Subject: New arc welding robot for our cell builders

Hello,

We supply robots to builders of welding cells, who set several side by side round one jig. They need a six-axis arc welding robot that comes complete with wire feeder and torch. Today the torch cable catches on clamps and wears out early, so it must stay close to the arm. We expect to sell 1,500 a year, in the middle of the market: price matters, but so does a weld in the right place.

The robot must carry 10 kg at the tool flange and reach 1,420 mm from the waist axis to the wrist centre. The tool's centre of mass may lie 100 mm ahead of the flange and 80 mm off its axis. A feeder of up to 12 kg rides on the arm. Joint speeds, from waist to flange, are 210, 190, 210, 400, 400 and 600°/s. We need 300° of travel at the waist, ±170° of forearm roll, ±120° of wrist bend and ±240° at the flange. The wire tip should repeat within ±0.1 mm.

It welds at 350 A, 60% duty, in shops between 0 and 45 °C, amid spatter. The whole robot, with everything it carries to weld, must stay under 185 kg. Grease in the main joints and the torch cable must be renewable in the cell.

It bolts to pedestals with four M16 threads on a 320 mm square. Our cabinet supplies the motors at 200 V three-phase and the brakes at 24 V. The torch is our usual 22° air-cooled one. Its collision mount takes a 56 mm spigot, and the wire tip lies 399 mm ahead of the mount's rear face and 50 mm off its axis.

The maker is a machine shop with a sand foundry. Permanent moulds are out of the question, and its gear cutting stops at hobbing and milling.

Regards

The designer's answer:

**1. What the arm has to hold**

The worst case is the arm stretched out level. From estimated link masses, the shoulder (J2) holds (14×0.30 + 26×0.60 + 11.6×0.95 + 5.6×1.35 + 10×1.47) × 9.81 ≈ 520 N m. A feeder at its full 12 kg adds about 35. At the wrist, the tool gives 98 N × √(0.20² + 0.08²) m = 21 N m about J5 and 98 × 0.08 = 7.8 N m about J6.

**2. Where 1,420 mm comes from**

The shoulder stands 150 mm ahead of the waist axis. The upper arm is 600 mm long, and the forearm axis lies 200 mm above the elbow and runs 640 mm to the wrist: 150 + 600 + √(200² + 640²) = 1,420 mm. With the shoulder on the waist axis, the links would have to be 12% longer. J2 would then hold about 615 N m, more than its drive gives.

**3. Keeping the torch cable on the arm**

A cable outside the forearm would wrap round it as J4 and J6 turn. It therefore runs through J4, past J5 and through the flange.

- Fixed at both ends, its 915 mm would twist by up to 190 + 270 = 460°, or 500° a metre. A bought swivel at either end removes that, so the cable only has to bend at J5.
- One beam carries the wrist from the right, and the cable lies open beside it. A fork with a like cheek on the left would be about 215 mm wide, against 157.

**4. Waist, shoulder and elbow drives**

All three use bought cycloidal reducers, whose own bearings carry the next link.

| Joint | Motor | Ratio | Rated at joint | Needed |
|---|---|---|---|---|
| J1 | 6.4 N m | 136.7 | 490 N m | acceleration only |
| J2 | 5 N m | 145 | 580 N m | 555 N m |
| J3 | 2.4 N m | 121 | 230 N m | about 170 N m |

- J2's figure is 5 × 145 × 0.8; its reducer is rated at 600 N m.
- J1's motor stands beside the axis, because the harness rises through a tube of 52 mm bore in the middle. A 21-tooth pinion drives an 87-tooth wheel round that tube.
- Eight M10 screws hold J2's output by friction: 8 × 46 kN × 0.15 × 38 mm = 2,100 N m, against a peak of 1,450. A steel ring spreads their load on the aluminium, and two dowels back them.
- J1 to J3 end on soft S355 pins. These are meant to bend in an overrun and be renewed, which spares the castings. That needs a test.

**5. Forearm roll without play**

J4 needs a 60 mm bore for the cables, so its motor sits to one side and drives through three spur stages: 3 × 3.76 × 5.65 = 63.8. Play here would show at the wire tip, half a metre off the roll axis when the wrist is bent. The last two wheels are therefore split, and springs turn their halves apart. Eight springs of 82 N at 48 mm give 31 N m, above the tool's 21 and the forearm's estimated 5 together. Only the first mesh keeps its play, worth 0.08 mm at the tip.

**6. Wrist drives**

Both 0.6 N m motors lie in the forearm, which keeps their mass off the wrist. For 21 N m, J5 needs a ratio of at least 21 / (0.6 × 0.67) = 52, and the drive must also turn a corner. A one-tooth hypoid pinion and a 29-tooth wheel do most of it in one step, and two spur stages bring it to 72.7. J6 has one spur stage, a second hypoid set and a bevel pair, 26.9 in all. The shop can't generate such teeth, so the pinion is chased on the lathe and the wheels are ball-milled. All are case-hardened and polished.

Bending J5 also turns J6's gears. J6's spur pair therefore has 30 and 32 teeth, on the same centres as J5's pairs of 24 and 38. With 24 and 38, both joints at full speed would ask 7,060 rpm of J6's motor, which turns at 5,000 at most.

**7. Materials and processes at 1,500 a year**

- **Turret, arm, elbow, forearm and wrist castings:** A356-T6, sand-cast and milled. An iron upper arm would weigh at least 10 kg more and add 10 × 9.81 × 0.3 = 29 N m at J2, which has only 25 in hand. Draft and cored rooms follow from the sand.
- **Base:** cast iron, as its mass loads no joint.
- **Gears:** 16MnCr5, case-hardened. Spur teeth are finish-hobbed 0.06 module thin, which leaves room for growth in the quench.
- **Sheet covers, stays and brackets:** laser-cut, and bent where needed.
- **Bought:** motors with brakes and encoders, reducers, bearings, seals, swivels, feeder and torch.

**8. Cables**

- The harness crosses J1 in one sleeve, free for 530 mm, and hangs in a loop at shoulder and elbow. Between them the motor lines lie in a covered channel of the upper arm, and the welding lead and feeder lines run outside the cover.
- The four wrist-motor cables cross J4 in the 8 mm gap between the hollow shaft and a 44 mm acetal pipe, which keeps the torch cable off them. They are free for 520 mm.
- Three 25 mm² leads feed the welding current, and six of 16 mm² take it through the forearm. At 350 × √0.6 = 271 A, the former carry 3.6 A/mm².

**9. Order of assembly**

1. Fit the lower cable bush, tube, J1 reducer and centre gear to the base, then lower the turret on.
2. Fit the J2 reducer, the two large motors and the upper arm.
3. On the bench, fit the J3 reducer to the elbow, then join elbow and bare forearm. The three J4 gear sets go in together, in mesh; then the cover and nut close the box.
4. Bolt the elbow to the arm and add its motors.
5. Build the wrist on the bench with a shim at each hypoid and bevel gear. Lay the harness through the arm, slide the wrist into the forearm, plug in its motors, and add the tilting housing.
6. Lay the torch cable, fit feeder and torch, close the covers, screw on the connector plate, and bolt the robot to its base plate.

**10. Service**

J1 to J3 each have a grease inlet and an outlet on the far side, so new grease drives out the old. J4 has a sight glass and a drain. The rear J5 spur pair is packed with stiff grease and can't be renewed without opening the forearm. Grooves across each joint find its zero again.

**11. Check against the brief**

Three changes named below as due before release are not yet in the model: it still has J5's 0.6 N m motor and 0.06 mm of play in J6's bevels, and it has no second encoder at J1, J2, J3 or J5.

- **Reach 1,420 mm:** met.
- **10 kg with the stated offsets, 12 kg feeder:** met by calculation at J3, with 230 N m for 170, and at J4, with 55 for 26; J1 bears no weight. Not shown at J2, which has only 4% in hand at rest: the link masses and the motor's rating at 45 °C must be confirmed before release, and a stronger drive fitted if they use that up.
- **Wrist moments:** met at J6, whose motor gives 0.6 × 26.9 × 0.67 = 10.8 N m for the tool's 7.8. Missed at J5 in the worst pose: its 24 N m cover the tool's 21 and an estimated 2 for the head's own weight, but J6's torque also bears on J5's drive. With the tool's offset level, that makes 19.6 + 2 + 7.8 × 31/27 = 31 N m. Before release, J5's motor must give at least 31 / (72.7 × 0.67) = 0.64 N m, and its gears and bearings must be recalculated for 31 N m; any added weight eats into J2's reserve, and the motor's length must be checked, as the present one has only 7 mm free behind it.
- **Speeds:** met, with J5's motor highest at 4,850 of 5,000 rpm. With J5 and J6 both at full speed in the adding sense, J6's motor needs (400 + 600 × 27/31) / 6 × 29 × 32/30 = 4,760 rpm.
- **Travel:** met by the joints, with 340° at the waist, ±190°, ±140° and ±270°. J4 to J6 have no hard stops and rely on the controller.
- **±0.1 mm:** missed where the load on J5 reverses. Its meshes can leave 0.01/25.4 + 0.096/(15.2×29) + 0.096/(15.2×46) = 0.00075 rad, or 0.38 mm at the tip. J1's spur pair can add 0.16 mm at full reach, its sun and planets about 0.2 mm, those of J2 and J3, where their load reverses, 0.12/(25.5×48) × 1,774 = 0.17 and 0.096/(20.4×40) × 1,161 = 0.14 mm, and J6's gears (0.06/33.75 + (0.01/25.4 + 0.096/(12.8×29)) × 31/27) × 50 = 0.13 mm. With the load always on one flank, to be tested. Before release, J1, J2, J3 and J5 need a second encoder at the joint itself, so that the controller can take up their play. Its place, price and cabinet input have to be worked out, and the result tested, as J4's 0.08 mm and J6's 0.13 stay and at worst just exceed the 0.2 mm allowed. J6's bevels therefore need closer shims too: 0.05 mm of play in place of 0.06 brings the two to 0.19 mm.
- **350 A at 60%:** to be tested for heating. The welding sockets are rated at 400 A.
- **Under 185 kg:** not shown. The estimate is about 166 kg, or 173 with a feeder of the full 12 kg, only 6% below the limit; the masses must be added up from the model, with J5's stronger motor.
- **Pedestal, torch and supply:** met. The base plate has 17.5 mm holes on 320 mm, and the adapter a 55.96 mm spigot. The wire tip lies 504 − 105 = 399 mm ahead of the mount's rear face, and motors and brakes take 200 and 24 V.
- **0 to 45 °C and spatter:** to be tested. The acetal pipe has a dowel because its press fit loosens in the cold.
- **Cable close to the arm:** to be tested. With the wrist straight, its 69 mm of spare length still stands out in an arch behind the wrist. Its tightest bend depends strongly on a few millimetres of length, so it needs a trial and stays a wear part.
- **Harness life:** to be tested. The crossings twist by 170/0.53 = 320 and 190/0.52 = 365° a metre. Cables rated for that must be chosen first, or the free lengths increased.
- **Robots side by side:** their spacing is still to be worked out, as the welding lead's loop stands some 320 mm out to the right.
- **Renewal in the cell:** met for the main joints' grease; the cable change is to be timed.
- **No permanent moulds, no gear cutting beyond hobbing and milling:** met; the hypoid pinions' single tooth is cut like a thread on the lathe.
- **Price and 1,500 a year:** not costed. The hours for milling 3,000 hypoid wheels and 3,000 bevels a year have to be worked out with the shop.

design.py (build123d, millimetres) builds the pieces and their assembly, and ends with product, the parts list, where each made piece names the folder of its shop programs. Its other words: bodies: what moves as one, the first standing still; joins: how the copies of a body hold; joints: a tree, each at 0 in the pose drawn; loops: pins that close a linkage; couples: gears, screws, belts and cables; cables: drawn only; order: each copy with the way it comes from, and how far; show: about six seconds of the product at work; stands: false if it is held, hung or bolted down; mounted: what a wall, door or bench holds; carries: the load of its use; yearly: how many are made in a year; spec: the ratings, loads, sizes and flows of such a product; drives: what moves each axis; tools: tool points with their payload; harnesses: wires and cables with their ends, holds and runs, cut to length. Part 1 of 6:

FILE: design.py
"""Six-axis arc welding robot with a hollow wrist, wire feeder and through-arm torch."""
import math
from bisect import bisect
from itertools import accumulate
from typing import NamedTuple

from build123d import *


# Each link is drawn with x ahead and z up. Features lie on one of three planes; their depths are measured along its normal.
UP, RIGHT, AHEAD = Plane.XY, Plane.XZ, Plane.YZ
CENTRE = ((0, 0),)
PITCH = {3: 0.5, 4: 0.7, 5: 0.8, 6: 1, 8: 1.25, 10: 1.5, 16: 2}  # ISO 261 coarse
CLEARANCE = {3: 3.4, 4: 4.5, 5: 5.5, 6: 6.6, 8: 9, 10: 11, 16: 17.5}  # ISO 273 medium
CAP_HEAD = {3: (5.5, 2.5), 4: (7, 3), 5: (8.5, 4), 6: (10, 5), 8: (13, 6), 10: (16, 8), 16: (24, 14)}  # ISO 4762: head, key
KEYS = {8: (2, 1.2, 1), 12: (4, 2.5, 1.8), 14: (5, 3, 2.3), 19: (6, 3.5, 2.8), 70: (6, 3.5, 2.8)}  # DIN 6885: width, depth in shaft and hub; the thin-walled 70 takes the key of a 19
GLAND = {1: (1.3, 0.75), 1.5: (1.8, 1.2), 2: (2.5, 1.5)}  # by O-ring cord: width and depth of its step, for 20 to 25% of squeeze
GROOVE = {1: 1.5, 1.5: 2.5, 2: 3}  # and the width of its closed groove
LEAD_IN = 0.4
CLOSE, SLIP, EASY = 0.015, 0.04, 0.1  # come off a ground shaft or pilot that places a small gear, off a shaft in a keyed hub, and off a spigot
PRESS = 0.04  # is added to a shaft in a pressed wheel
M6_FIT, R6_FIT, K5_FIT = 0.01, 0.035, 0.01  # ISO 286 bearing fits: off a seat, off a drawn cup's seat in light metal, and onto a journal
DOWEL_GRIP = 0.03  # comes off the hole that a dowel is pressed into
TIGHT_DOWEL = 4 - DOWEL_GRIP
MARK_WIDTH, MARK_DEPTH = 2, 0.8  # of the zero marks
NIP = 0.2  # a clamped ring or flange stands proud by this
END_FLOAT = 0.4  # lies behind the rear bearing of each countershaft and of the drive shaft
SHIM = 0.3  # chosen from 0.1 to 0.5 at assembly
DRAFT = math.tan(math.radians(1.2))
STOCK = 3  # on cast faces that are machined


def polar(radius, angle, about=(0, 0)):
    return about[0] + radius * math.cos(math.radians(angle)), about[1] + radius * math.sin(math.radians(angle))


def ring(d, angles, first=0):
    """Points on a circle: so many evenly spaced, or at the angles given."""
    return tuple(polar(d / 2, a) for a in ([first + 360 * k / angles for k in range(angles)] if isinstance(angles, int) else angles))


def grid(us, vs):
    return tuple((u, v) for u in us for v in vs)


def oblong(u0, u1, v0, v1, r):
    """The corner circles of a rounded rectangle."""
    return (u1 - r, v0 + r, r), (u1 - r, v1 - r, r), (u0 + r, v1 - r, r), (u0 + r, v0 + r, r)


class Cut(NamedTuple):
    """A machined feature, cut from top down to floor: bore, seat, drill, plunge, back face, ream or tap at points, or a flat, pocket or groove round circles."""
    kind: str
    side: Plane
    at: tuple
    d: float
    top: float
    floor: float
    blind: bool = False
    fine: float = 0

    @property
    def down(self):
        return math.copysign(1, self.floor - self.top)

    @property
    def pitch(self):
        return self.fine or PITCH[self.d]

    def about(self, u, v):
        return self._replace(at=tuple((p[0] + u, p[1] + v, *p[2:]) for p in self.at))


class Bolts(NamedTuple):
    """A set of cap screws: their heads bear at seat, on a sealing ring if it has a thickness, and their thread begins at joint."""
    body: str
    frame: Location
    side: Plane
    at: tuple
    d: int
    length: int
    seat: float
    joint: float
    sealing_ring: float = 0

    @property
    def out(self):
        return math.copysign(1, self.seat - self.joint)

    def tapped(self, through=None):
        floor = self.seat - self.out * (self.length + 2 * PITCH[self.d])
        return Cut("tap", self.side, self.at, self.d, self.joint, floor if through is None else through, through is None)

    def clear(self, top=None, floor=None):
        return Cut("drill", self.side, self.at, CLEARANCE[self.d], self.seat if top is None else top, self.joint if floor is None else floor)

    def sunk(self, top):
        return Cut("bore", self.side, self.at, CAP_HEAD[self.d][0] + (1 if self.d > 4 else 0.5), top, self.seat - self.out * self.sealing_ring)


class ORing(NamedTuple):
    """A face seal that lies round circles, sunk into a link's plane from face along down."""
    body: str
    frame: Location
    side: Plane
    circles: tuple
    cord: float
    face: float
    down: int

    @property
    def floor(self):
        return self.face + self.down * GLAND[self.cord][1]

    def grown(self, more):
        return tuple((u, v, r + more) for u, v, r in self.circles)

    def step(self):
        (u, v, r), *others = wall = self.grown(GLAND[self.cord][0])
        return Cut("pocket", self.side, wall, 0, self.face, self.floor) if others else Cut("bore", self.side, ((u, v),), 2 * r, self.face, self.floor)

    def seat(self, floor, tight=0):
        """Its step, and under that the seat for the spigot which it lies round."""
        (u, v, r), = self.circles
        return [self.step(), Cut("seat", self.side, ((u, v),), 2 * r - tight, self.floor, floor)]

    def groove(self):
        return Cut("groove", self.side, self.grown(self.cord / 2), GROOVE[self.cord], self.face, self.floor)


class Round(NamedTuple):
    """A turned shape from z = start: steps of (diameter, up to z), outside and inside."""
    start: float
    outside: tuple
    inside: tuple = ()

    @property
    def end(self):
        return self.outside[-1][1]


class Teeth(NamedTuple):
    module: float
    count: int
    start: float
    end: float
    thinned: float = 0.06  # modules off each tooth: a mesh bears 0.165 modules of growth, ovality and centre error before it binds

    @property
    def radius(self):
        return self.module * self.count / 2

    @property
    def tip(self):
        return self.module * (self.count + 2)

    @property
    def backlash(self):
        return self.thinned * self.module


class Motor(NamedTuple):
    flange: int
    pilot: int
    circle: int
    screw: int
    plate: int
    body: int
    cap: int
    shaft: int
    shoulder: int
    reach: float
    end_screw: int
    watts: int
    torque: float
    brake: float
    grams: int


class Reducer(NamedTuple):
    """A two-stage cycloidal reducer; z = 0 is its case's mounting face, and the output lies toward +z."""
    d: int
    spigot: int
    case: int
    length: int
    pin_circle: int
    pins: int
    disc: float
    bore: int
    eccentric: int
    sun: Teeth
    planet: Teeth
    torque: int

    @property
    def output(self):
        return self.pin_circle - 14

    @property
    def cranks(self):
        return self.sun.radius + self.planet.radius

    @property
    def layers(self):
        """Where each disc and the output flange begin."""
        return [5.5 + k * (self.disc + 0.5) for k in range(3)]


# ---------------------------------------------------------------- axes
SHOULDER_AT = (150, 450)
UPPER_ARM = 600
ELBOW_RISE = 200
FOREARM_LENGTH = 640
FLANGE_FACE = 100
POSE = {"J1": 27, "J2": -40, "J3": 19, "J4": -20, "J5": 78, "J6": -65}  # from upper arm upright and forearm level
TRAVEL = {"J1": (-170, 170), "J2": (-90, 160), "J3": (-180, 80), "J4": (-190, 190), "J5": (-140, 140), "J6": (-270, 270)}  # J3 is the elbow's own; the controller adds J2 to it

PLATE_THICK = 25
BASE = Pos(0, 0, PLATE_THICK) * Rot(0, 0, 90)
TURRET = BASE * Rot(0, 0, POSE["J1"])
SHOULDER = TURRET * Pos(SHOULDER_AT[0], 0, SHOULDER_AT[1])
ARM = SHOULDER * Rot(0, POSE["J2"], 0)
ARM_TOP = ARM * Pos(0, 0, UPPER_ARM)
ELBOW = ARM_TOP * Rot(0, POSE["J3"], 0)
GEARBOX = ELBOW * Pos(0, 0, ELBOW_RISE)
ROLL = GEARBOX * Rot(POSE["J4"], 0, 0)
FOREARM = ROLL * Pos(FOREARM_LENGTH, 0, 0)
WRIST = FOREARM * Rot(0, POSE["J5"], 0)
FLANGE = WRIST * Rot(POSE["J6"], 0, 0)


def on(frame, side, at=(0, 0), depth=0, turn=0, flip=False):
    """The place of a round piece on a link's plane."""
    return frame * side.location * Pos(*at, depth) * Rot(0, 0, turn) * Rot(180 * flip, 0, 0)


# ---------------------------------------------------------------- bought drive units
WAIST_MOTOR = Motor(130, 110, 145, 8, 12, 172, 44, 19, 6, 28, 6, 2000, 6.4, 12, 9400)
SHOULDER_MOTOR = Motor(130, 110, 145, 8, 12, 138, 44, 19, 6, 24, 6, 1600, 5, 12, 7600)
ELBOW_MOTOR = Motor(90, 80, 100, 6, 9, 125, 36, 14, 6, 22, 5, 750, 2.4, 4, 3800)
ROLL_MOTOR = Motor(60, 50, 70, 5, 7, 84, 24, 8, 24, 33.7, 3, 400, 1, 1.3, 1400)
WRIST_MOTOR = Motor(42, 30, 48, 4, 5, 114, 20, 8, 16, 25.7, 3, 200, 0.6, 0.8, 850)
PILOT_HEIGHT = 3.5
SOCKET_HEIGHT = 8
THROW = 0.8  # of the reducers' cranks
RING_PIN = 4
CRANK_JOURNAL = 12
J1_REDUCER = Reducer(226, 186, 48, 54, 176, 64, 12, 68, 22, Teeth(1.25, 72, 281, 290), Teeth(1.25, 36, -14, -6), 490)
J2_REDUCER = Reducer(158, 124, 34, 44, 116, 48, 8, 22, 20, Teeth(1, 17, 44, 54), Teeth(1, 51, -14, -6), 600)
J3_REDUCER = Reducer(128, 100, 26, 32, 94, 40, 5, 20, 16, Teeth(0.8, 17, 40, 50), Teeth(0.8, 51, -14, -6), 245)
REGISTER = 4  # depth of an output flange in its link
# Each reducer has a plug on either side, so new grease drives the old through bearings, pins and discs. Two holes pass its output flange
GREASE_WAY, GREASE_HOLES = 5, {J1_REDUCER: ring(128, (-20, 20)), J2_REDUCER: ring(82, 2, 22), J3_REDUCER: ring(66, 2, 22)}

# Bearings and lip seals as bore, outside, width
TUBE_BEARING, ROLL_BEARING, TILT_BEARING, FLANGE_BEARING = (60, 78, 10), (70, 90, 10), (50, 65, 7), (60, 76, 8)
SHAFT_BEARING, SLOW_BEARING, CROSS_BEARING = (10, 22, 6), (10, 30, 9), (15, 32, 9)
PINION_BEARING, NEEDLE_BEARING = (10, 30, 9), (16, 22, 12)
JOURNAL, SHAFT_SEAT = SHAFT_BEARING[0] + K5_FIT, SHAFT_BEARING[1] - M6_FIT
TUBE_SEAL, J2_SEAL, J3_SEAL, ROLL_SEAL = (60, 80, 8), (30, 47, 7), (25, 40, 7), (75, 95, 8)
TILT_SEAL, FLANGE_SEAL, NOSE_SEAL, SHAFT_SEAL = (55, 65, 4), (63, 72, 5), (47, 52, 3), (10, 17, 3)
SEAL_GRIP = 0.2  # a lip seal is larger than its seat by this

# ---------------------------------------------------------------- base and J1
FOOT, FOOT_THICK, ANCHOR_PITCH = 285, 22, 250
PLATE, PLATE_PITCH = 370, 320
BASE_TOP, BASE_DECK, DECK_HOLE, BASE_WALL = 225, 196, 58, 10
BASE_FOOT_D, BASE_TOP_D = 278, 228
PANEL_FACE, PANEL_BOX_HALF, PANEL_BOX_TOP, WINDOW_TOP = -165, 106, 192, 164
PANEL, PANEL_WINDOW, PANEL_THICK = oblong(-98, 98, 16, 178, 6), oblong(-84, 84, 28, WINDOW_TOP, 8), 5
J1_OUTPUT = BASE_TOP - REGISTER
TABLE_FACE = J1_OUTPUT + J1_REDUCER.length
CABLE_TUBE = Round(209, ((92 - EASY, 214), (66, 281), (60 + K5_FIT, 322)), ((52, 322),))
BUSH_D, BUSH_BORE, BUSH_HEIGHT, BUSH_SUNK, BUSH_FLARE, BUSH_AT = 69, 51, 8, 4, 6, 323  # a bell mouth at each end of the tube
BUSH_NECK, KEEPER_D = 64.5, 96  # a screwed ring holds the lower one up
CIRCLIP_AT, CIRCLIP_GROOVE = 305, (57, 2.15)  # DIN 471 60 x 2
CENTRE_TEETH, J1_TEETH = Teeth(2, 87, 290, 303), Teeth(2, 21, 25, 38.5)  # the pinion passes 1.5 above the reducer's planets
J1_SUN = Round(281, ((J1_REDUCER.sun.tip, 290), (86.05, 305)), ((78 - M6_FIT, 291), (73, 295), (78 - M6_FIT, 305)))
CENTRE_WHEEL = Round(290, ((CENTRE_TEETH.tip, 303),), ((86, 303),))
J1_PINION = Round(6, ((34, J1_TEETH.start), (J1_TEETH.tip, J1_TEETH.end)), ((19, 28.3), (26, J1_TEETH.end)))
J1_MOTOR_AT = polar(CENTRE_TEETH.radius + J1_TEETH.radius, 100)
ZERO_PAD_FACE, ZERO_PAD_FOOT, J1_DRAIN_AT, SUMP_FLOOR = 113, 180, (0, 208), 203
SOCKETS_AT, WELD_SOCKET_AT, GAS_INLET_AT, FEED_SOCKET_AT = ((-56, 118), (10, 118)), (58, 48), (-23, 42), (14, 42)
BASE_EARTH, TURRET_EARTH, ARM_EARTH, ELBOW_EARTH = (-76, -14), (94, 84), (-24, 246), (-112, -20)
COIL_START = 137  # degrees round J1 at which the base stay hangs, with its screws clear of the reducer's
BATTERY_AT, BATTERY_BOX = (65, 118), (36, 64, 40)
SOCKET_CUTOUT, SOCKET_SCREWS, SOCKET_HEIGHTS = (35, 86), grid((-16, 16), (-51.5, 51.5)), (5, 29, 81, 97)  # Han 16 B: flange, housing, hood, gland
SOCKET_SIZE, OVER_LEVERS, EARTH_CONTACT = (43, 93), 57, 37
CONTACT_ROWS = [4.8 * (k - 2.5) for k in range(6)]  # the inserts' cavities, by diameter
POWER_CONTACTS = {6.5: grid((-10, 0, 10), (-24, 24)), 3.5: grid(CONTACT_ROWS, CONTACT_ROWS)}
SIGNAL_CONTACTS = {3.5: grid(CONTACT_ROWS, [4.8 * (k - 5.5) for k in range(12)])}

# ---------------------------------------------------------------- hard stops of J1 to J3
# Each is a pin of tough steel whose neck bears the motor's peak torque, but bends in an overrun at speed and is then renewed. That limits the force on the castings.
OVERRUN = 2  # degrees from the end of the travel to the buffer; J1 has 1 to its bare pin
BUFFER_LENGTH, BUFFERS = 22, {"J2": (22, 32), "J3": (16, 24)}  # bore and outside
PINS = {"J2": Round(0, ((32 + PRESS, 52), (BUFFERS["J2"][0], 94))), "J3": Round(0, ((24 + PRESS, 44), (BUFFERS["J3"][0], 73)))}
PIN_SUNK, NECK_FILLET = {"J2": 56, "J3": 47}, {"J1": 4, "J2": 4, "J3": 3}  # the fillet at each neck's root lies in the socket
J1_STOP_RADIUS, J2_STOP_RADIUS, J3_STOP_RADIUS = 137, 97, 83
STOP_WIDTH, STOP_LENGTH, STOP_HEIGHT, STOP_SUNK, STOP_SCREWS = 44, 32, 14, 10, grid((-11, 11), (-8, 8))
STOP_PAD_RADIUS, STOP_PAD_THICK = 34, 27
WAIST_SOCKET, WAIST_STOP_AT = 36, (-J1_STOP_RADIUS, 0)
WAIST_STOP = Round(169, ((WAIST_SOCKET - SLIP, BASE_TOP - NECK_FILLET["J1"]), (26, 272)))
DOG_LENGTH, DOG_WIDTH, DOG_SUNK, FIN_WIDTH, FIN_HEIGHT, DOG_SCREWS, DOG_SEAT = 36, 60, 16, 16, 14, grid((-9, 9), (-20, 20)), 8.5


def stop_pins(axis, radius, first, last):
    """Where the pins stand for a block that travels anticlockwise from the first angle to the last."""
    beyond = OVERRUN + math.degrees(math.asin((STOP_WIDTH + BUFFERS[axis][1]) / 2 / radius))
    return ring(2 * radius, (last + beyond, first - beyond))


PINS_AT = {"J2": stop_pins("J2", J2_STOP_RADIUS, *(90 - a for a in TRAVEL["J2"][::-1])), "J3": stop_pins("J3", J3_STOP_RADIUS, *(270 + a for a in TRAVEL["J3"]))}

# ---------------------------------------------------------------- turret and J2
TABLE_D, TABLE_TOP, TABLE_CAST_TOP = 272, 329, 335
GEAR_ROOM_TOP, TUBE_SEAL_AT = 307, 321
TABLE_PLAN, STOP_LUG = ((0, 0, TABLE_D / 2), (30, 156, 20), (-68, 156, 20)), ((153, -32, 10), (153, 32, 10), (96, 56, 10), (96, -56, 10))
UPRIGHT = ((*SHOULDER_AT, 86), (62, 410, 30), (52, 300, 10), (122, 298, 20), (214, 382, 22))
UPRIGHT_CORES = ((((67, 0, 11), (77, 0, 11)), 366), (((181, 0, 11), (188, 0, 11)), 376))  # plan and top
LUG_CORE_AT, LUG_CORE_D, LUG_CORE_ENDS = (0, 312), 20, (72, 126)  # thins the metal over the waist dog
APRON = ((126, 286, 7), (228, 374, 7), (222, 380, 7), (106, 296, 7))
APRON_SIDE = -84
J2_FACE, J2_MOTOR_FACE = 35, -24
J2_PINION = Round(6, ((30, 27.5), (14, 44), (J2_REDUCER.sun.tip, 54)), ((19, 24.3), (6.6, 54)))
THIN, THICK = 1.5, 3  # sheet
HOOD_BACK, HOOD_SIDES, HOOD_DEPTH, HOOD_HEIGHT, HOOD_SLOPE = -52, (-J2_FACE - THIN, 38), 86, 128, 40
HOOD_EAR = (59, 442)
STAY_WIDTH, STAY_FOOT, STAY_HEIGHT, LONG_STAY, STAY_HOLES = 30, (-9, 12), 42, 160, ((-7, 0), (7, 0))

# ---------------------------------------------------------------- upper arm
ARM_FOOT_FACE = J2_FACE + J2_REDUCER.length - REGISTER
J3_FACE, J3_MOTOR_FACE = 80, 25
ARM_TOP_FACE = J3_FACE + J3_REDUCER.length - REGISTER
ARM_ROWS = (  # height, inner and outer face, half width
    (-74, 83, 122, 74), (4, 83, 138, 74), (100, 84, 160, 67), (170, 110, 177, 62), (240, 124, 190, 58), (380, 127, 191, 53),
    (485, 124, 190, 51), (535, 115, 184, 54), (596, 115, 172, 58), (658, 115, 160, 58))
ARM_FULLNESS, ARM_WALL = 6, 7
ARM_HOLLOW = (58, 558)
ARM_PORTS, ARM_PORT_D = (190, 320, 450), 24
CHANNEL_AT, CHANNEL_WIDTH = 173, 32
ARM_COVER_FACE, ARM_COVER_ENDS, ARM_COVER_HALF, TONGUE_ENDS = 187, (255, 480), 33, (221, 514)
# A steel ring spreads the output screws' full preload, whose friction holds 2100 and 1000 N m; two diamond-headed dowels back it, as the flange's rim centres the arm
CLAMP_RINGS, RING_THICK, HUB_THICK = {"J2": (56, 96), "J3": (42, 74)}, 5, 24
OUTPUT_CIRCLES, OUTPUT_DOWEL, DOWEL_OUT = {"J2": 76, "J3": 58}, (8, 20), 7

# ---------------------------------------------------------------- elbow, J3 and J4
CHEEK = ((0, 0, 70), (72, 14, 44), (96, 80, 20), (-74, 80, 20))
SHELF_BACK, SHELF_FRONT, SHELF_UNDER, SHELF_TOP, SHELF_SIDE = -130, 118, 62, 102, -94
GEARBOX_BACK, GEARBOX_FRONT, COVER_BACK = -15, 70, -37
GEAR_WALL = 35
J3_PINION = Round(6, ((25, 25), (11, 40), (J3_REDUCER.sun.tip, 50)), ((14, 22.3), (5.5, 50)))
# J4 gear train, 63.8 to 1. Springs turn a split wheel against the output wheel and another against the second wheel, on faces ground flat, with 31 and 39 N m at the joint.
# So those two meshes have no play, and the first leaves 0.5 minutes of arc, or 0.08 at the wire's tip
PINION_TEETH = Teeth(0.8, 24, 0, 10)
FIRST_TEETH, FAST_TEETH = Teeth(0.8, 72, -12, -4), Teeth(1, 17, -1, 16)
SECOND_TEETH, SLOW_TEETH = Teeth(1, 64, 5, 15), Teeth(1.25, 17, 15, 34)
ROLL_TEETH, SPLIT_TEETH = Teeth(1.25, 96, 16, 29), Teeth(1.25, 96, 29, 34)
SPLIT_SPRING = {"wire": 1.2, "outer": 6, "active_coils": 7, "free_length": 17, "fitted_length": 14}  # 82 N each
SPRING_RADIUS, SPRING_ANGLES = 48, [22.5 + 45 * k for k in range(8)]
TWIN_TEETH, TWIN_SPRING_RADIUS, TWIN_SPRING_ANGLES = SECOND_TEETH._replace(start=0, end=SECOND_TEETH.start), 21, [45 + 90 * k for k in range(4)]
SNAP_RING, TWIN_SNAP_RING = (78.4, 84, 1.5), (23, 26, 1.3)
SLOW_AT = polar(ROLL_TEETH.radius + SLOW_TEETH.radius, 75)
FAST_AT = polar(SECOND_TEETH.radius + FAST_TEETH.radius, -25, SLOW_AT)
J4_MOTOR_AT = polar(FIRST_TEETH.radius + PINION_TEETH.radius, -48, FAST_AT)
GEAR_ROOM = ((0, 0, 64), (*J4_MOTOR_AT, 15), (*FAST_AT, 33), (*SLOW_AT, 36))
# The casting follows the gears and the motor's flange, and its nose rounds off into a collar about the forearm's neck.
GEARBOX_SECTION = ((0, 0, 80), (64, 24, 56), (*FAST_AT, 49), (*SLOW_AT, 52), (0, 85, 36))
GEARBOX_NOSE, COLLAR_D = ((GEARBOX_BACK - 6, 0), (10, 0), (28, 4), (44, 15), (58, 36), (68, 62), (GEARBOX_FRONT + 5, 88)), 116  # x, and per cent of the way to the collar
COVER_SCREWS = (*ring(145, (152, 200, 248, 296)), (76, -22), (95, 61.5), (57, 97), polar(44.5, 130, SLOW_AT))
FAST_SHAFT = Round(-21, ((JOURNAL, -15), (13 + PRESS, FAST_TEETH.start), (FAST_TEETH.tip, 16), (13, 35), (JOURNAL, 41)))
SLOW_SHAFT = Round(-21, ((JOURNAL, -15), (12.6, -4), (14 + PRESS, SLOW_TEETH.start), (SLOW_TEETH.tip, 34), (15, 35), (JOURNAL, 44)))
FIRST_WHEEL = Round(-12, ((FIRST_TEETH.tip, -4), (22, FAST_TEETH.start)), ((13, FAST_TEETH.start),))
SECOND_WHEEL = Round(-3, ((24 - SLIP, SECOND_TEETH.start), (SECOND_TEETH.tip, 15)), ((14, 15),))
TWIN_WHEEL = Round(TWIN_TEETH.start, ((TWIN_TEETH.tip, TWIN_TEETH.end),), ((24, TWIN_TEETH.end),))
ROLL_WHEEL = Round(ROLL_TEETH.start, ((ROLL_TEETH.tip, ROLL_TEETH.end), (80 - SLIP, 38)), ((70, 38),))  # keyed, and clamped by the J4 nut
SPLIT_WHEEL = Round(SPLIT_TEETH.start, ((SPLIT_TEETH.tip, SPLIT_TEETH.end),), ((80, SPLIT_TEETH.end),))
SNAP_RING_AT, TWIN_SNAP_RING_AT = SPLIT_WHEEL.end + 0.15, TWIN_WHEEL.start - 0.15 - TWIN_SNAP_RING[2]
ROLL_SPACER = Round(-18, ((74, ROLL_WHEEL.start),), ((70.2, ROLL_WHEEL.start),))  # chosen by length for the J4 bearings' preload
ROLL_THREAD = (68, 1)
ROLL_BORE, ROLL_SPIGOT, SPIGOT_SEAT = 60, 66, 8
ROLL_SHAFT = Round(-42, ((68, -27), (70, -17), (70 - CLOSE, 38), (70, 48), (75, 64), (112, 72), (ROLL_SPIGOT - EASY, 75)), ((ROLL_BORE, 75),))
# The liner is a pipe for the torch cable, pressed into the forearm. The wrist motors' cables lie outside it, and each is held in a hole of its collar
PIPE_BORE, PIPE_FLARE = 40, 3
LINER = Round(-90, ((44, ROLL_SHAFT.end + 0.1), (ROLL_SPIGOT + 2 * PRESS, 80)), ((PIPE_BORE, 80),))
LINER_KEY_AT, LINER_NOTCH = 29.5, 6  # a dowel in the collar stands in a notch of the forearm, so the liner can't turn when cold has shrunk it
ROLL_NUT = Round(-42, ((75, -28),), ((68, -28),))
ROLL_KEY = (70, 27, 16)  # shaft, middle, length
NUT_SLOT = (6, 3)
SIGHT_GLASS_AT, SIGHT_GLASS_FACE, SIGHT_THREAD = (10, ELBOW_RISE + 24), -118, (16, 1.5)
PLUG_THREAD = (10, 1)
J4_DRAIN_AT = (0, -57)
NOSE_HOLES = ring(132, (-5, 25, 55, 80, 105))
SHELF_PADS, SHELF_PAD_FACE, SHELF_PAD_CAST = grid((-104, -12, 46), (86,)), -97, -120  # as cast they are level with the gearbox, for the first set-up
SIDE_COVER, BLANK_AT, BLANK_D = (-30, 62, 74, 164), (26, 132), 28

# ---------------------------------------------------------------- forearm; x counts from the wrist centre
FOREARM_BACK, FOREARM_FRONT, SHELL_END = 72 - FOREARM_LENGTH, -135, -265
INNER_FACE, OUTER_FACE, PARTITION = 25, 102, 31
FOREARM_ROWS = (  # x, right and left side, half height, fullness on the right and on the left: a round neck at J4 swells over the wrist's motors
    (FOREARM_BACK - 8, 57, 57, 57, 2, 2), (-556, 56, 56, 56, 2, 2), (-532, 51, 50, 50, 2, 2), (-508, 57, 46, 50, 2.1, 2), (-470, 88, 44, 55, 2.8, 2.1),
    (-432, OUTER_FACE, 43, 58, 3.4, 2.2), (-330, OUTER_FACE, 42, 57, 3.7, 2.4), (-270, OUTER_FACE, 42, 56, 3.7, 2.5), (-195, OUTER_FACE, 42, 51, 3.3, 2.5),
    (FOREARM_FRONT + 8, OUTER_FACE, 42, 51, 3.3, 2.5))
FOREARM_ROOM = (
    (-552, 43, 43, 43, 2, 2), (-532, 43, 42, 42, 2, 2), (-508, 48, 39, 43, 2.1, 2), (-470, 79, 38, 48, 2.8, 2.1), (-432, 95, 37, 52, 3.6, 2.2),
    (-330, 95, 36, 51, 3.8, 2.4), (-270, 95, 36, 50, 3.9, 2.5), (-195, 95, 36, 43, 4.5, 2.5), (-105, 95, 36, 43, 4.5, 2.5))
OUTER_COVER, OUTER_WINDOW, OUTER_COVER_FACE = oblong(-434, -204, -26, 26, 8), oblong(-424, -214, -15, 15, 8), 99.5
INNER_COVER, INNER_WINDOW = oblong(-250, -158, -42, 42, 6), oblong(-238, -170, -26, 26, 8)
SHELL_PAD, SHELL_PAD_FACE = (-480, 0), -47
GASKET, GASKET_FITTED = 1.5, 1  # closed-cell sponge under both covers
BULKHEAD, GROMMET_AT, GROMMET_D = (-474, -466), (-49, -21), 30  # the motor room's rear wall
WRIST_CABLES = {"J6 encoder": (5, 45, 150), "J5 encoder": (5, 135, 170), "J5 power": (6, 225, 190), "J6 power": (6, 315, 210)}  # diameter, and degrees round the grommet and round J4
GROMMET_HOLES = {name: polar(7.5, angle) for name, (_, angle, _) in WRIST_CABLES.items()}
LINER_HOLES = {name: polar(26, angle) for name, (_, _, angle) in WRIST_CABLES.items()}

# ---------------------------------------------------------------- wrist
BEAM_BACK, BEAM_FLANGE, BEAM_HALF, BEAM_INNER, LID_FACE, LID_TOP = -125, -115, 50, 43.5, 96, 104
NOSE = ((16, -43, 8), (45, -19, 8), (45, 19, 8), (16, 43, 8))  # three flats, with a screw of the lid in each corner
LID = (*NOSE, (-19, 42, 8), (-56, 14, 10), (-56, -14, 10), (-19, -42, 8))
LID_GLASS_AT, LID_PLUGS = (-18, 24), ((12, 28), (32, 0), (12, -28))
# Each hypoid set is a right-handed pinion of one tooth and a face wheel whose curved teeth are its envelope. The wheel's shim closes the backlash to 0.01, or 1.4 minutes of arc.
# The wheels' flanks are ball-milled to cusps of 0.002, and both gears are polished after hardening, where a gear shop would generate and lap them
HYPOID_RATIO, HYPOID_OFFSET, HYPOID_RISE, HYPOID_FACE = 29, 22, 7, (62, 80)
HYPOID_LEAD, HYPOID_PRESSURE, HYPOID_DEDENDUM, PINION_ADDENDUM, WHEEL_ADDENDUM, HYPOID_BACKLASH = 5.5, 30, 1.3, 0.9, 1, 0.01
HYPOID_SLOPE = math.tan(math.radians(HYPOID_PRESSURE))
HYPOID_HEEL, HYPOID_TOE, HYPOID_RUN_OUT = -37, -19, 8.5
PINION_ROOT, PINION_TIP = 2 * (HYPOID_RISE - HYPOID_DEDENDUM), 2 * (HYPOID_RISE + PINION_ADDENDUM)
WHEEL_ROOM, BEVEL_ROOM = 84, 82
J5_PITCH, J6_PITCH, J6_SEAT = 70.3, 87.7, 86
WHEEL_TEETH = Teeth(0.8, 38, 0, 8)
J6_PINION_TEETH, J6_SPUR_TEETH = Teeth(0.8, 30, 0, 10), Teeth(0.8, 32, 0, 8)  # on the same centres; J5 turns J6's gears too, and with 24 and 38 teeth the motor would need 7060 rpm
SPUR_CENTRES = PINION_TEETH.radius + WHEEL_TEETH.radius
J5_WORM_AT, J6_WORM_AT = (-J5_PITCH - HYPOID_RISE, -HYPOID_OFFSET), (-J6_PITCH + HYPOID_RISE, HYPOID_OFFSET)
DRIVE_SHAFT_AT = polar(SPUR_CENTRES, 10, J5_WORM_AT)
J5_MOTOR_AT, J6_MOTOR_AT = polar(SPUR_CENTRES, 105, DRIVE_SHAFT_AT), polar(SPUR_CENTRES, -15, J6_WORM_AT)
FRONT_SPURS, REAR_SPURS, SPUR_ROOM_FLOOR = -119, -309, -103
SPUR_ROOM = ((*J5_WORM_AT, 17.5), (*DRIVE_SHAFT_AT, 12), (*J6_MOTOR_AT, 16.5), (*J6_WORM_AT, 17.5))
CASE_FRONT, CASE_FLOOR, CASE_BACK, J5_MOTOR_FACE = -286, -294, -315, -325
CASE_ROOM, CASE_DOWELS = ((*DRIVE_SHAFT_AT, 17), (*J5_MOTOR_AT, 15.5)), ((-41, 14), (-79, -20))
GEAR_CASE = ((*DRIVE_SHAFT_AT, 20), (-40, 24, 7), (-84, 25.5, 7), (-84.5, -10, 7), (-74, -30, 7))
GEAR_PLATE = oblong(-OUTER_FACE, -INNER_FACE, -BEAM_HALF, BEAM_HALF, 5)
PILLARS_AT = ((-84.5, 26), (-85, -10), (-74, -30))
PILLAR_D, PILLAR_SUNK = 10, 3  # each pillar's rear end stands in a bored seat of the gear case
PILLAR = Round(CASE_FRONT - PILLAR_SUNK, ((PILLAR_D, FOREARM_FRONT),))
WRIST_PINION = Round(0, ((PINION_TEETH.tip, 10),), ((8, 10),))
WRIST_WHEEL = Round(0, ((WHEEL_TEETH.tip, 8), (14, 16)), ((8, 16),))
J6_PINION = Round(0, ((J6_PINION_TEETH.tip, 10),), ((8, 10),))
J6_SPUR_WHEEL = Round(0, ((J6_SPUR_TEETH.tip, 8), (14, 16)), ((8, 16),))
DRIVE_SHAFT = Round(-308.7, ((8 - CLOSE, REAR_SPURS + WRIST_WHEEL.end), (JOURNAL, -286), (12, -135), (JOURNAL, -119), (8 - CLOSE, -109.3)))
FRONT_KEY, REAR_KEY, CROSS_KEY = (8, FRONT_SPURS + 5, 8), (8, REAR_SPURS + 5, 8), (12, 75, 16)
CARTRIDGE_D, PINION_SEAT, NEEDLES_AT = 34, PINION_BEARING[1] - M6_FIT, -58
# A spacer between the inner rings is ground to suit its bearing pair and fixes the preload, so a shim only moves its gear.
PINION_SPACER, CROSS_SPACER = Round(-94, ((15, -81),), ((10.1, -81),)), Round(47, ((20, 51),), ((15.1, 51),))
TILT_SPACER, TILT_SPACER_AT = (50.1, 56, 2), 55
SHORT_OF_STACK = 0.5  # a shaft's step or end stays clear of what clamps its stack, also with the thinnest shim
CARTRIDGE = Round(SPUR_ROOM_FLOOR, ((CARTRIDGE_D - CLOSE, -72),), ((PINION_SEAT, PINION_SPACER.start), (26, PINION_SPACER.end), (PINION_SEAT, -72)))
CARTRIDGE_PROUD = 0.3  # it stands on its seat's floor, so its clamp grips it whatever the shim
HYPOID_PINION = Round(FRONT_SPURS + SHORT_OF_STACK, ((8 - CLOSE, CARTRIDGE.start + SHORT_OF_STACK), (PINION_BEARING[0] + K5_FIT, CARTRIDGE.end + SHIM),
                                                     (NEEDLE_BEARING[0], HYPOID_HEEL - HYPOID_RUN_OUT), (PINION_TIP, HYPOID_TOE)))
CLAMP_BORE, CLAMP_THICK = 22, 5
PINION_WASHER, WHEEL_WASHER, WASHER_THICK = 12, 18, 2
TILT_INNER, TILT_FLOOR, TILT_FACE, TILT_FRONT, TILT_PLATE, TILT_BOSS = 21, 27, 38, 58, 46, 26
BEVEL_BORE, FLANGE_BEVEL_D = 70, 69  # the bore leaves 3 of wall under the hub's face
ISLAND_D, ISLAND_TOP, BEVEL_DISH = 63, 29.5, 30.5  # the floor rises into the cross bevel's dish, and leaves 3.5 round the rear seal
CROSS_SEAT = CROSS_BEARING[1] - M6_FIT
TILT_HUB = Round(TILT_FACE, ((100, 42.5), (55, 48 - SHIM), (TILT_BEARING[0], 64)), ((CROSS_SEAT, CROSS_SPACER.start), (28, CROSS_SPACER.end), (CROSS_SEAT, 60), (34, 64)))
J5_WHEEL = Round(61, ((34 - SLIP, 64), (55, 65), (HYPOID_FACE[1], J5_PITCH + WHEEL_ADDENDUM)), ((26, 68), (HYPOID_FACE[0], J5_PITCH + WHEEL_ADDENDUM)))
J6_WHEEL = Round(-94, ((HYPOID_FACE[1], WHEEL_ADDENDUM - J6_PITCH), (23, -62), (20, -60 - SHIM)), ((20, -J6_SEAT), (12, -60 - SHIM)))
J6_DISH = (44, HYPOID_FACE[0], -89.5)
# The bevels have 0.06 of backlash, or 6 minutes of arc, set by a shim behind each, and 490 MPa on their case-hardened flanks at the rated torque.
# The flanks are milled along their profile to cusps of 0.003 and polished after hardening, where a gear shop would generate and lap them
BEVEL_MODULE, BEVEL_TEETH, BEVEL_WIDTH, BEVEL_ADDENDUM, BEVEL_DEDENDUM, BEVEL_THINNED = 2.5, (31, 27), 7.5, 2, 2.5, 0.03
BEVEL_CONE = BEVEL_MODULE * math.hypot(*BEVEL_TEETH) / 2
CROSS_SHAFT_BACK, CROSS_SHAFT_STEM = 37, ((20, TILT_FACE - SHIM), (15, 60 - SHORT_OF_STACK), (12 - CLOSE, J6_SEAT - SHIM - SHORT_OF_STACK))
BEVEL_NOSE, BEVEL_BACK, BEVEL_SLEEVE, PASSAGE = 26.5, 46, ((64, 54 - SHIM), (60, 59), (56.4, 60)), 44  # the passage takes the wrist pipe
TOOL_FLANGE = Round(60 + NIP, ((60, 62 + SHIM), (63, FLANGE_FACE)), ((PASSAGE, FLANGE_FACE),))
BEARING_CAP = Round(TILT_FRONT + NIP, ((99, 63), (85, 88), (82, 92)), ((76, 62), (70, 87), (72, 92)))
CAP_FLATS = 85.4
TILT_CIRCLE, TOOL_CIRCLE = 93, 54  # the passage leaves no room for an ISO 9409-1 circle
WRIST_DOWELS, TILT_DOWELS, COVER_DOWELS = grid((-56,), (46.5, -46.5)), ring(TILT_CIRCLE, (90, 270)), ((-72, 5), (88, 77))
ROLL_DOWEL, TOOL_DOWEL = ring(94, (270,)), ring(TOOL_CIRCLE, (15,))
CAP_PLUG_AT, CAP_PLUG_FACE = (0, 76), -41

# ---------------------------------------------------------------- welding gear
MOUNT_BACK, MOUNT_BORE = 105, 56
ADAPTER = Round(95, ((73, MOUNT_BACK), (MOUNT_BORE - SLIP, 130)), ((63 + SLIP, FLANGE_FACE), (PASSAGE, 130)))
MOUNT_D, MOUNT_RING, MOUNT_SEAM, MOUNT_END, HOLDER_END = 73, (133, 147), 194, 209, 250
MOUNT_SCREW_AT, MOUNT_KEY_AT, MOUNT_SLIT = (120, 32), 116, 2
TORCH_LENGTH, TORCH_OFFSET, TORCH_ANGLE, STICK_OUT, NECK_D, NECK_RADIUS = 404, 50, 22, 15, 21.5, 75
TORCH_SOCKET, TORCH_PLUG_THREAD = 170, (20, 1.5)
# The torch cable ends in a swivel on either side. Their heads are keyed in the pipes of J4 and J6, so neither axis twists it
SWIVEL_STEM = Round(-10, ((TORCH_PLUG_THREAD[0], 0), (30, 8), (20, 24)))
SWIVEL_HEAD = Round(8.05, ((PIPE_BORE - 0.2, 34),))
SWIVEL_KEY_AT, SWIVEL_KEY_D = 29, 6
WRIST_PIPE = Round(TILT_BOSS - 3, ((NOSE_SEAL[0] + 1 + 3 * PRESS, 26), (PASSAGE - 1, 150)), ((PIPE_BORE, 150),))
WELD_PLUG = Round(7, ((13.2, 22), (28, 48), (21, 58)))
FEEDER_FRONT, FEED_PLATE_BACK, FEEDER_BACK, FEEDER_NOSE, FEEDER_FLOOR, FEEDER_WALL, FEED_PLATE = -104, -210, -262, -41, 130, 3, (12, 20)
FEEDER_SECTION = ((98, 158, 14), (178, 158, 14), (192, 180, 14), (192, 226, 14), (130, 288, 14), (98, 288, 14))
FEEDER_DOOR = ELBOW * Pos(-150, 161, 257) * Rot(-45, 0, 0) * Pos(0, 0, 14)
FEEDER_WINDOW = oblong(-88, 88, -39, 39, 8)
FEEDER_PANEL, FEEDER_KNOBS = ((116, 176, 14), (166, 176, 14), (170, 218, 14), (134, 254, 14), (116, 254, 14)), ((156, 188), (124, 230))
FEED_ROLLS, FEED_ROLL_D, FEED_MOTOR_AT = (-137, -177), 30, (-204, 205)
TERMINAL_FACE, TERMINALS = -30, {"weld": (-132, 134), "control": (-164, 134), "gas": (-190, 134)}  # under the feed plate
GUARD_WALL, FEED_PLATE_ENDS = 2, (160, 252)
# The feed plate is live. Guard and motor are screwed to blind inserts of the frame, with 5 or more of its plastic between them and the plate
LEDGE_FACE, LEDGE_TOP, FRAME_WALL, FEED_FLANGE = 11, 268, 34, 5
KNOB = Round(242, ((20, 272),))
KNOB_THREAD = Cut("tap", UP, CENTRE, 6, KNOB.start, KNOB.start + 14)
BRACKET_SIDES, BRACKET_ENDS, BRACKET_THICK = (0, 100), (-250, -84), 5

# ---------------------------------------------------------------- fastenings
# Screws are of class 12.9. They and the J4 nut go in with anaerobic thread locker, which also seals the thread.
MOTORS = {
    "J1": (WAIST_MOTOR, "turret", on(TURRET, UP, J1_MOTOR_AT, TABLE_TOP, 90, True)),
    "J2": (SHOULDER_MOTOR, "turret", on(SHOULDER, RIGHT, depth=J2_MOTOR_FACE, turn=-90)),
    "J3": (ELBOW_MOTOR, "elbow", on(ELBOW, RIGHT, depth=J3_MOTOR_FACE, turn=180)),
    "J4": (ROLL_MOTOR, "elbow", on(GEARBOX, AHEAD, J4_MOTOR_AT, COVER_BACK)),
    "J5": (WRIST_MOTOR, "forearm", on(FOREARM, AHEAD, J5_MOTOR_AT, J5_MOTOR_FACE, 180)),
    "J6": (WRIST_MOTOR, "forearm", on(FOREARM, AHEAD, J6_MOTOR_AT, FOREARM_FRONT, 180)),
}
STAYS = {
    "turret stay": ("turret", on(TURRET, UP, (-26, -72), TABLE_TOP, -90)),
    "front stay": ("elbow", on(ELBOW, UP, (96, -57), SHELF_TOP, 155)),
    "rear stay": ("elbow", on(ELBOW, UP, (-60, -50), SHELF_TOP, 180)),
    "motor stay": ("turret", on(TURRET, UP, (58, 113), TABLE_TOP, -90)),
    "base stay": ("base", on(BASE, UP, polar(66, COIL_START), BASE_DECK, COIL_START + 60, True)),
}
POSTS = (45, 75, 105, 135, 225, 255, 285, 315)
PANEL_OUT = PANEL_FACE - PANEL_THICK
BOLTS = {
    "anchors": Bolts("base", BASE, UP, grid(*[(-ANCHOR_PITCH / 2, ANCHOR_PITCH / 2)] * 2), 16, 45, FOOT_THICK + 1, 0),
    "tube": Bolts("base", BASE, UP, ring(79, 4), 5, 12, 214, CABLE_TUBE.start),
    "keeper": Bolts("base", BASE, UP, ring(84, 4, 45), 4, 8, BASE_DECK - THIN, BASE_DECK),
    "J1 output": Bolts("base", BASE, UP, ring(2 * J1_REDUCER.cranks, (60, 80, 100, 120, 240, 260, 280, 300)), 10, 65, TABLE_FACE - 3, J1_OUTPUT),
    "waist stop": Bolts("base", BASE, UP, (WAIST_STOP_AT,), 8, 16, WINDOW_TOP, WAIST_STOP.start),
    "panel": Bolts("base", BASE, AHEAD, grid((-91, 91), (24, 118, 170)), 5, 12, PANEL_OUT, PANEL_FACE),
    "sockets": Bolts("base", BASE, AHEAD, tuple((a + u, b + v) for a, b in SOCKETS_AT for u, v in SOCKET_SCREWS), 4, 8, PANEL_OUT - 5, PANEL_OUT),
    "battery": Bolts("base", BASE, AHEAD, grid(BATTERY_AT[:1], (BATTERY_AT[1] - 39, BATTERY_AT[1] + 39)), 4, 8, PANEL_OUT - 5, PANEL_OUT),
    "J1 case": Bolts("turret", TURRET, UP, ring(208, (30, 43, 56, *(150 + 22 * k for k in range(9)))), 8, 60, TABLE_TOP - 9, TABLE_FACE),
    "waist dog": Bolts("turret", TURRET * Pos(J1_STOP_RADIUS, 0, TABLE_FACE), UP, DOG_SCREWS, 8, 25, DOG_SEAT, DOG_SUNK),
    "hood": Bolts("turret", TURRET, UP, grid((-68,), (-22, 22)), 6, 12, TABLE_TOP + THIN, TABLE_TOP),
    "hood ear": Bolts("turret", TURRET, RIGHT, (HOOD_EAR,), 6, 12, J2_FACE + THIN, J2_FACE),
    "J2 case": Bolts("turret", SHOULDER, RIGHT, ring(140, 12, 15), 8, 40, J2_FACE + 25, J2_FACE),
    "J2 output": Bolts("upper arm", ARM, RIGHT, ring(OUTPUT_CIRCLES["J2"], POSTS), 10, 40, ARM_FOOT_FACE + HUB_THICK + RING_THICK, ARM_FOOT_FACE + REGISTER),
    "J2 stop": Bolts("upper arm", ARM * Pos(0, 0, J2_STOP_RADIUS), RIGHT, STOP_SCREWS, 8, 40, ARM_FOOT_FACE - STOP_HEIGHT, ARM_FOOT_FACE + STOP_SUNK),
    "J3 output": Bolts("upper arm", ARM_TOP, RIGHT, ring(OUTPUT_CIRCLES["J3"], POSTS), 8, 35, ARM_TOP_FACE + HUB_THICK + RING_THICK, ARM_TOP_FACE + REGISTER),
    "J3 stop": Bolts("upper arm", ARM_TOP * Pos(0, 0, -J3_STOP_RADIUS), RIGHT, STOP_SCREWS, 8, 40, ARM_TOP_FACE - STOP_HEIGHT, ARM_TOP_FACE + STOP_SUNK),
    "arm cover": Bolts("upper arm", ARM, RIGHT, grid((-24, 24), (275, 460)), 5, 12, ARM_COVER_FACE + THICK, ARM_COVER_FACE),
    "J3 case": Bolts("elbow", ELBOW, RIGHT, ring(113, 12, 15), 6, 30, J3_FACE + 19, J3_FACE),
    "guard": Bolts("elbow", ELBOW, AHEAD, grid((-8, 72), (80,)), 6, 12, SHELF_FRONT + THICK, SHELF_FRONT),
    "side cover": Bolts("elbow", ELBOW, RIGHT, SHELF_PADS[1:], 5, 10, SHELF_PAD_FACE - THIN, SHELF_PAD_FACE),
    "bracket": Bolts("elbow", ELBOW, UP, grid((-118, -96), (16, 76)), 8, 20, SHELF_TOP + BRACKET_THICK, SHELF_TOP),
    "feeder": Bolts("elbow", ELBOW, UP, grid((-232, -172), (56, 84)), 6, 16, SHELF_TOP, SHELF_TOP + BRACKET_THICK),
    "feed plate": Bolts("elbow", ELBOW, RIGHT, grid((FEED_PLATE_BACK + 12, FEEDER_FRONT - 10), (166, 245)), 5, 16, -FEED_PLATE[0], -FEED_PLATE[1]),
    "feeder motor": Bolts("elbow", ELBOW, RIGHT, tuple(polar(48, angle, FEED_MOTOR_AT) for angle in (70, 110, 250, 290)), 5, 12, -FRAME_WALL - FEED_FLANGE, -FRAME_WALL),

    "feeder cover": Bolts("elbow", ELBOW, AHEAD, tuple(FEEDER_SECTION[k][:2] for k in (0, 1, 3, 5)), 4, 8, FEEDER_BACK, FEEDER_BACK + FEEDER_WALL),
    "feeder window": Bolts("elbow", FEEDER_DOOR, UP, grid((-81, 81), (-33, 33)), 3, 6, 2, 0),
    "roll guard": Bolts("elbow", ELBOW, RIGHT, grid((FEED_PLATE_BACK + 12, FEEDER_FRONT - 12), (LEDGE_TOP - 7,)), 3, 8, GUARD_WALL - LEDGE_FACE, -LEDGE_FACE),
    "J4 cover": Bolts("elbow", GEARBOX, AHEAD, COVER_SCREWS, 6, 25, COVER_BACK + 7, GEARBOX_BACK),
    "forearm": Bolts("forearm", ROLL, AHEAD, ring(94, 8, 22.5), 6, 20, 64, 72),
    "outer cover": Bolts("forearm", FOREARM, RIGHT, grid((-416, -319, -222), (-20.5, 20.5)), 4, 8, OUTER_COVER_FACE + GASKET_FITTED + THIN, OUTER_COVER_FACE),
    "inner cover": Bolts("forearm", FOREARM, RIGHT, grid((-232, -176), (-34, 34)), 4, 8, INNER_FACE - GASKET_FITTED - THIN, INNER_FACE),
    "wrist inner": Bolts("forearm", FOREARM, AHEAD, grid((-32,), (-42.5, 42.5)), 6, 30, BEAM_FLANGE, FOREARM_FRONT),
    "wrist outer": Bolts("forearm", FOREARM, AHEAD, grid((-94.5,), (-42.5, 42.5)), 6, 30, FOREARM_FRONT - 10, BEAM_BACK),
    "pillar front": Bolts("forearm", FOREARM, AHEAD, PILLARS_AT, 5, 12, FOREARM_FRONT + 4.5, FOREARM_FRONT, 1),
    "pillar rear": Bolts("forearm", FOREARM, AHEAD, PILLARS_AT, 5, 40, J5_MOTOR_FACE + 6, PILLAR.start),
    "cartridges": Bolts("forearm", FOREARM, AHEAD, grid((-88, -70), (0,)), 4, 16, SPUR_ROOM_FLOOR - CLAMP_THICK, SPUR_ROOM_FLOOR + CARTRIDGE_PROUD),
    "lid": Bolts("forearm", FOREARM, RIGHT, (*(corner[:2] for corner in LID if corner[2] == 8), (-57, 0)), 4, 12, LID_FACE + 4, LID_FACE),
    "J5 wheel": Bolts("wrist", WRIST, RIGHT, ring(42, 6), 4, 10, 68, TILT_HUB.end),
    "tilt": Bolts("wrist", WRIST, RIGHT, ring(TILT_CIRCLE, (66, 112, 158, 202, 248, 294)), 4, 20, TILT_INNER + 1.5, TILT_FACE),
    "cap": Bolts("wrist", WRIST, AHEAD, ring(93, (45, 90, 135, 225, 270, 315)), 3, 10, 63, TILT_FRONT),
    "flange": Bolts("flange", FLANGE, AHEAD, ring(52, 6, 30), 3, 30, 83, 60),
    "adapter": Bolts("flange", FLANGE, AHEAD, ring(TOOL_CIRCLE, 6), 4, 12, MOUNT_BACK - 0.5, FLANGE_FACE),
    "mount": Bolts("flange", FLANGE, RIGHT, (MOUNT_SCREW_AT,), 5, 20, 9, -MOUNT_SLIT / 2),
    **{f"{axis} motor": Bolts(body, place, UP, ring(m.circle, 4, 45), m.screw, {8: 25, 6: 20, 5: 16, 4: 10}[m.screw], -m.plate, 0) for axis, (m, body, place) in MOTORS.items()},
    **{name: Bolts(body, place, UP, STAY_HOLES, 6, 12, THICK, 0) for name, (body, place) in STAYS.items()},
    "J1 pinion": Bolts("J1 rotor", MOTORS["J1"][2], UP, CENTRE, 6, 12, 30.3, WAIST_MOTOR.reach),
    "J2 pinion": Bolts("J2 rotor", MOTORS["J2"][2], UP, CENTRE, 6, 40, J2_PINION.end + 1, SHOULDER_MOTOR.reach, 1),
    "J3 pinion": Bolts("J3 rotor", MOTORS["J3"][2], UP, CENTRE, 5, 35, J3_PINION.end + 1, ELBOW_MOTOR.reach, 1),
    **{f"{axis} pinion": Bolts(f"{axis} rotor", MOTORS[axis][2], UP, CENTRE, 3, 6, MOTORS[axis][0].reach + 1.1, MOTORS[axis][0].reach) for axis in ("J4", "J5", "J6")},
    "shaft pinion": Bolts("drive shaft", on(FOREARM, AHEAD, DRIVE_SHAFT_AT), UP, CENTRE, 3, 6, FRONT_SPURS + 10.8, DRIVE_SHAFT.end),
    "shaft wheel": Bolts("drive shaft", on(FOREARM, AHEAD, DRIVE_SHAFT_AT), UP, CENTRE, 3, 6, REAR_SPURS - 0.8, DRIVE_SHAFT.start),
    "J5 worm": Bolts("J5 worm", on(FOREARM, AHEAD, J5_WORM_AT), UP, CENTRE, 3, 8, FRONT_SPURS - WASHER_THICK, HYPOID_PINION.start),
    "J6 worm": Bolts("J6 worm", on(FOREARM, AHEAD, J6_WORM_AT), UP, CENTRE, 3, 8, FRONT_SPURS - WASHER_THICK, HYPOID_PINION.start),
    "J6 wheel": Bolts("cross shaft", FOREARM, RIGHT, CENTRE, 5, 10, J6_SEAT + WASHER_THICK, CROSS_SHAFT_STEM[-1][1]),
}
END_SCREWS = ("J4 pinion", "J5 pinion", "J6 pinion", "shaft pinion", "shaft wheel")  # each with a large washer

# Every joint of a room with oil or grease has an O-ring, and the gear plate lies on the forearm in flange sealant
O_RINGS = {
    "Tube": ORing("base", BASE, UP, ((0, 0, 32),), 2, CABLE_TUBE.start, -1),
    "Deck": ORing("base", BASE, UP, ((0, 0, 75),), 2, J1_OUTPUT, -1),
    "J1 case": ORing("turret", TURRET, UP, ((0, 0, J1_REDUCER.spigot / 2),), 2, TABLE_FACE, 1),
    "J1 motor": ORing("turret", TURRET, UP, ((*J1_MOTOR_AT, WAIST_MOTOR.pilot / 2),), 2, TABLE_TOP, -1),
    "J2 case": ORing("turret", SHOULDER, RIGHT, ((0, 0, J2_REDUCER.spigot / 2),), 2, J2_FACE, -1),
    **{f"{axis} grease": ORing("upper arm", frame, RIGHT, tuple((*at, 4) for at in GREASE_HOLES[g]), 1, face + REGISTER, 1)
       for axis, g, frame, face in (("J2", J2_REDUCER, ARM, ARM_FOOT_FACE), ("J3", J3_REDUCER, ARM_TOP, ARM_TOP_FACE))},
    "J3 case": ORing("elbow", ELBOW, RIGHT, ((0, 0, J3_REDUCER.spigot / 2),), 2, J3_FACE, -1),
    "J4 cover": ORing("elbow", GEARBOX, AHEAD, tuple((u, v, r + 1.5) for u, v, r in GEAR_ROOM), 2, GEARBOX_BACK, -1),
    "J4 motor": ORing("elbow", GEARBOX, AHEAD, ((*J4_MOTOR_AT, ROLL_MOTOR.pilot / 2),), 1.5, COVER_BACK, 1),
    "J5 motor": ORing("forearm", FOREARM, AHEAD, ((*J5_MOTOR_AT, WRIST_MOTOR.pilot / 2),), 1.5, J5_MOTOR_FACE, 1),
    "J6 motor": ORing("forearm", FOREARM, AHEAD, ((*J6_MOTOR_AT, WRIST_MOTOR.pilot / 2),), 1.5, FOREARM_FRONT, 1),
    "Spur room": ORing("forearm", FOREARM, AHEAD, SPUR_ROOM, 1.5, BEAM_BACK, 1),
    "Gear case": ORing("forearm", FOREARM, AHEAD, CASE_ROOM, 1, CASE_BACK, 1),
    "Lid": ORing("forearm", FOREARM, RIGHT, ((0, 0, WHEEL_ROOM / 2),), 1, LID_FACE, -1),
    "Hub": ORing("wrist", WRIST, RIGHT, ((0, 0, BEVEL_ROOM / 2 + 0.5),), 1.5, TILT_FACE, 1),
    "Cap": ORing("wrist", WRIST, AHEAD, ((0, 0, FLANGE_BEARING[1] / 2),), 1.5, BEARING_CAP.start, -1),
    "Flange": ORing("flange", FLANGE, AHEAD, ((0, 0, 28.5),), 1.5, TOOL_FLANGE.start, -1),
}


# ================================================================ features
def outline(circles, less=0):
    """The convex face round circles (u, v, r) that are listed anticlockwise, drawn in by less."""
    circles = [(u, v, r - less) for u, v, r in circles]
    if len(circles) == 1:
        return Face(Wire.make_circle(circles[0][2], Plane(circles[0][:2])))
    pairs = list(zip(circles, circles[1:] + circles[:1]))
    normals = [math.degrees(math.atan2(b[1] - a[1], b[0] - a[0]) - math.acos((a[2] - b[2]) / math.dist(a[:2], b[:2]))) for a, b in pairs]
    rim = []
    for (a, b), this, following in zip(pairs, normals, normals[1:] + normals[:1]):
        rim.append(Edge.make_line(polar(a[2], this, a), polar(b[2], this, b)))
        if b[2]:
            rim.append(Edge.make_three_point_arc(*(polar(b[2], this + k * ((following - this) % 360), b) for k in (0, 0.5, 1))))
    return Face(Wire(rim))


def polygon(points):
    return Face(Wire.make_polygon(points))


def prism(side, shape, start, end, mode=Mode.ADD):
    shapes = shape if isinstance(shape, list) else [shape]
    extrude([side.offset(start) * face for face in shapes], amount=end - start, dir=side.z_dir, mode=mode)


def discs(side, points, d, start, end, mode=Mode.ADD):
    prism(side, [outline([(*p, d / 2)]) for p in points], start, end, mode)


def drafted(side, circles, start, parting, end, edge=3, mode=Mode.ADD):
    """A cast body that is widest at the parting, with rounded edges at each end that lies away from it."""
    with BuildPart(mode=Mode.PRIVATE) as lump:
        loft([side.offset(w) * outline(circles, DRAFT * abs(w - parting)) for w in sorted({start, parting, end})], ruled=True)
        rims = [e for w in {start, end} - {parting} for e in lump.edges() if abs(side.to_local_coords(e @ 0.5).Z - w) < 1e-3]
        if edge:
            fillet(rims, edge)
    add(lump.part, mode=mode)


def machine(cuts, side=None):
    """Cuts the features; seats get a lead-in, and blind threads the tap drill's run-out and point."""
    for cut in cuts:
        plane, r = side or cut.side, cut.d / 2
        if cut.kind in ("flat", "pocket"):
            prism(plane, outline(cut.at), cut.top, cut.floor, Mode.SUBTRACT)
            continue
        if cut.kind == "groove":
            prism(plane, outline(cut.at, -r) - outline(cut.at, r), cut.top, cut.floor, Mode.SUBTRACT)
            continue
        wall = [(r + LEAD_IN, cut.top), (r, cut.top + cut.down * LEAD_IN)] if cut.kind == "seat" else [(r, cut.top)]
        end = [(0, cut.floor)]
        if cut.blind:
            core, more = (r - cut.pitch / 2, 2 * cut.pitch) if cut.kind == "tap" else (r - 0.1, 1)
            end = [(core, cut.floor), (core, cut.floor + cut.down * more), (0, cut.floor + cut.down * (more + 0.364 * core))]
        tool = Solid.revolve(Plane.XZ * polygon([(0, cut.top), *wall, (r, cut.floor), *end]), 360, Axis.Z)
        add([plane.location * Pos(*p) * tool for p in cut.at], mode=Mode.SUBTRACT)
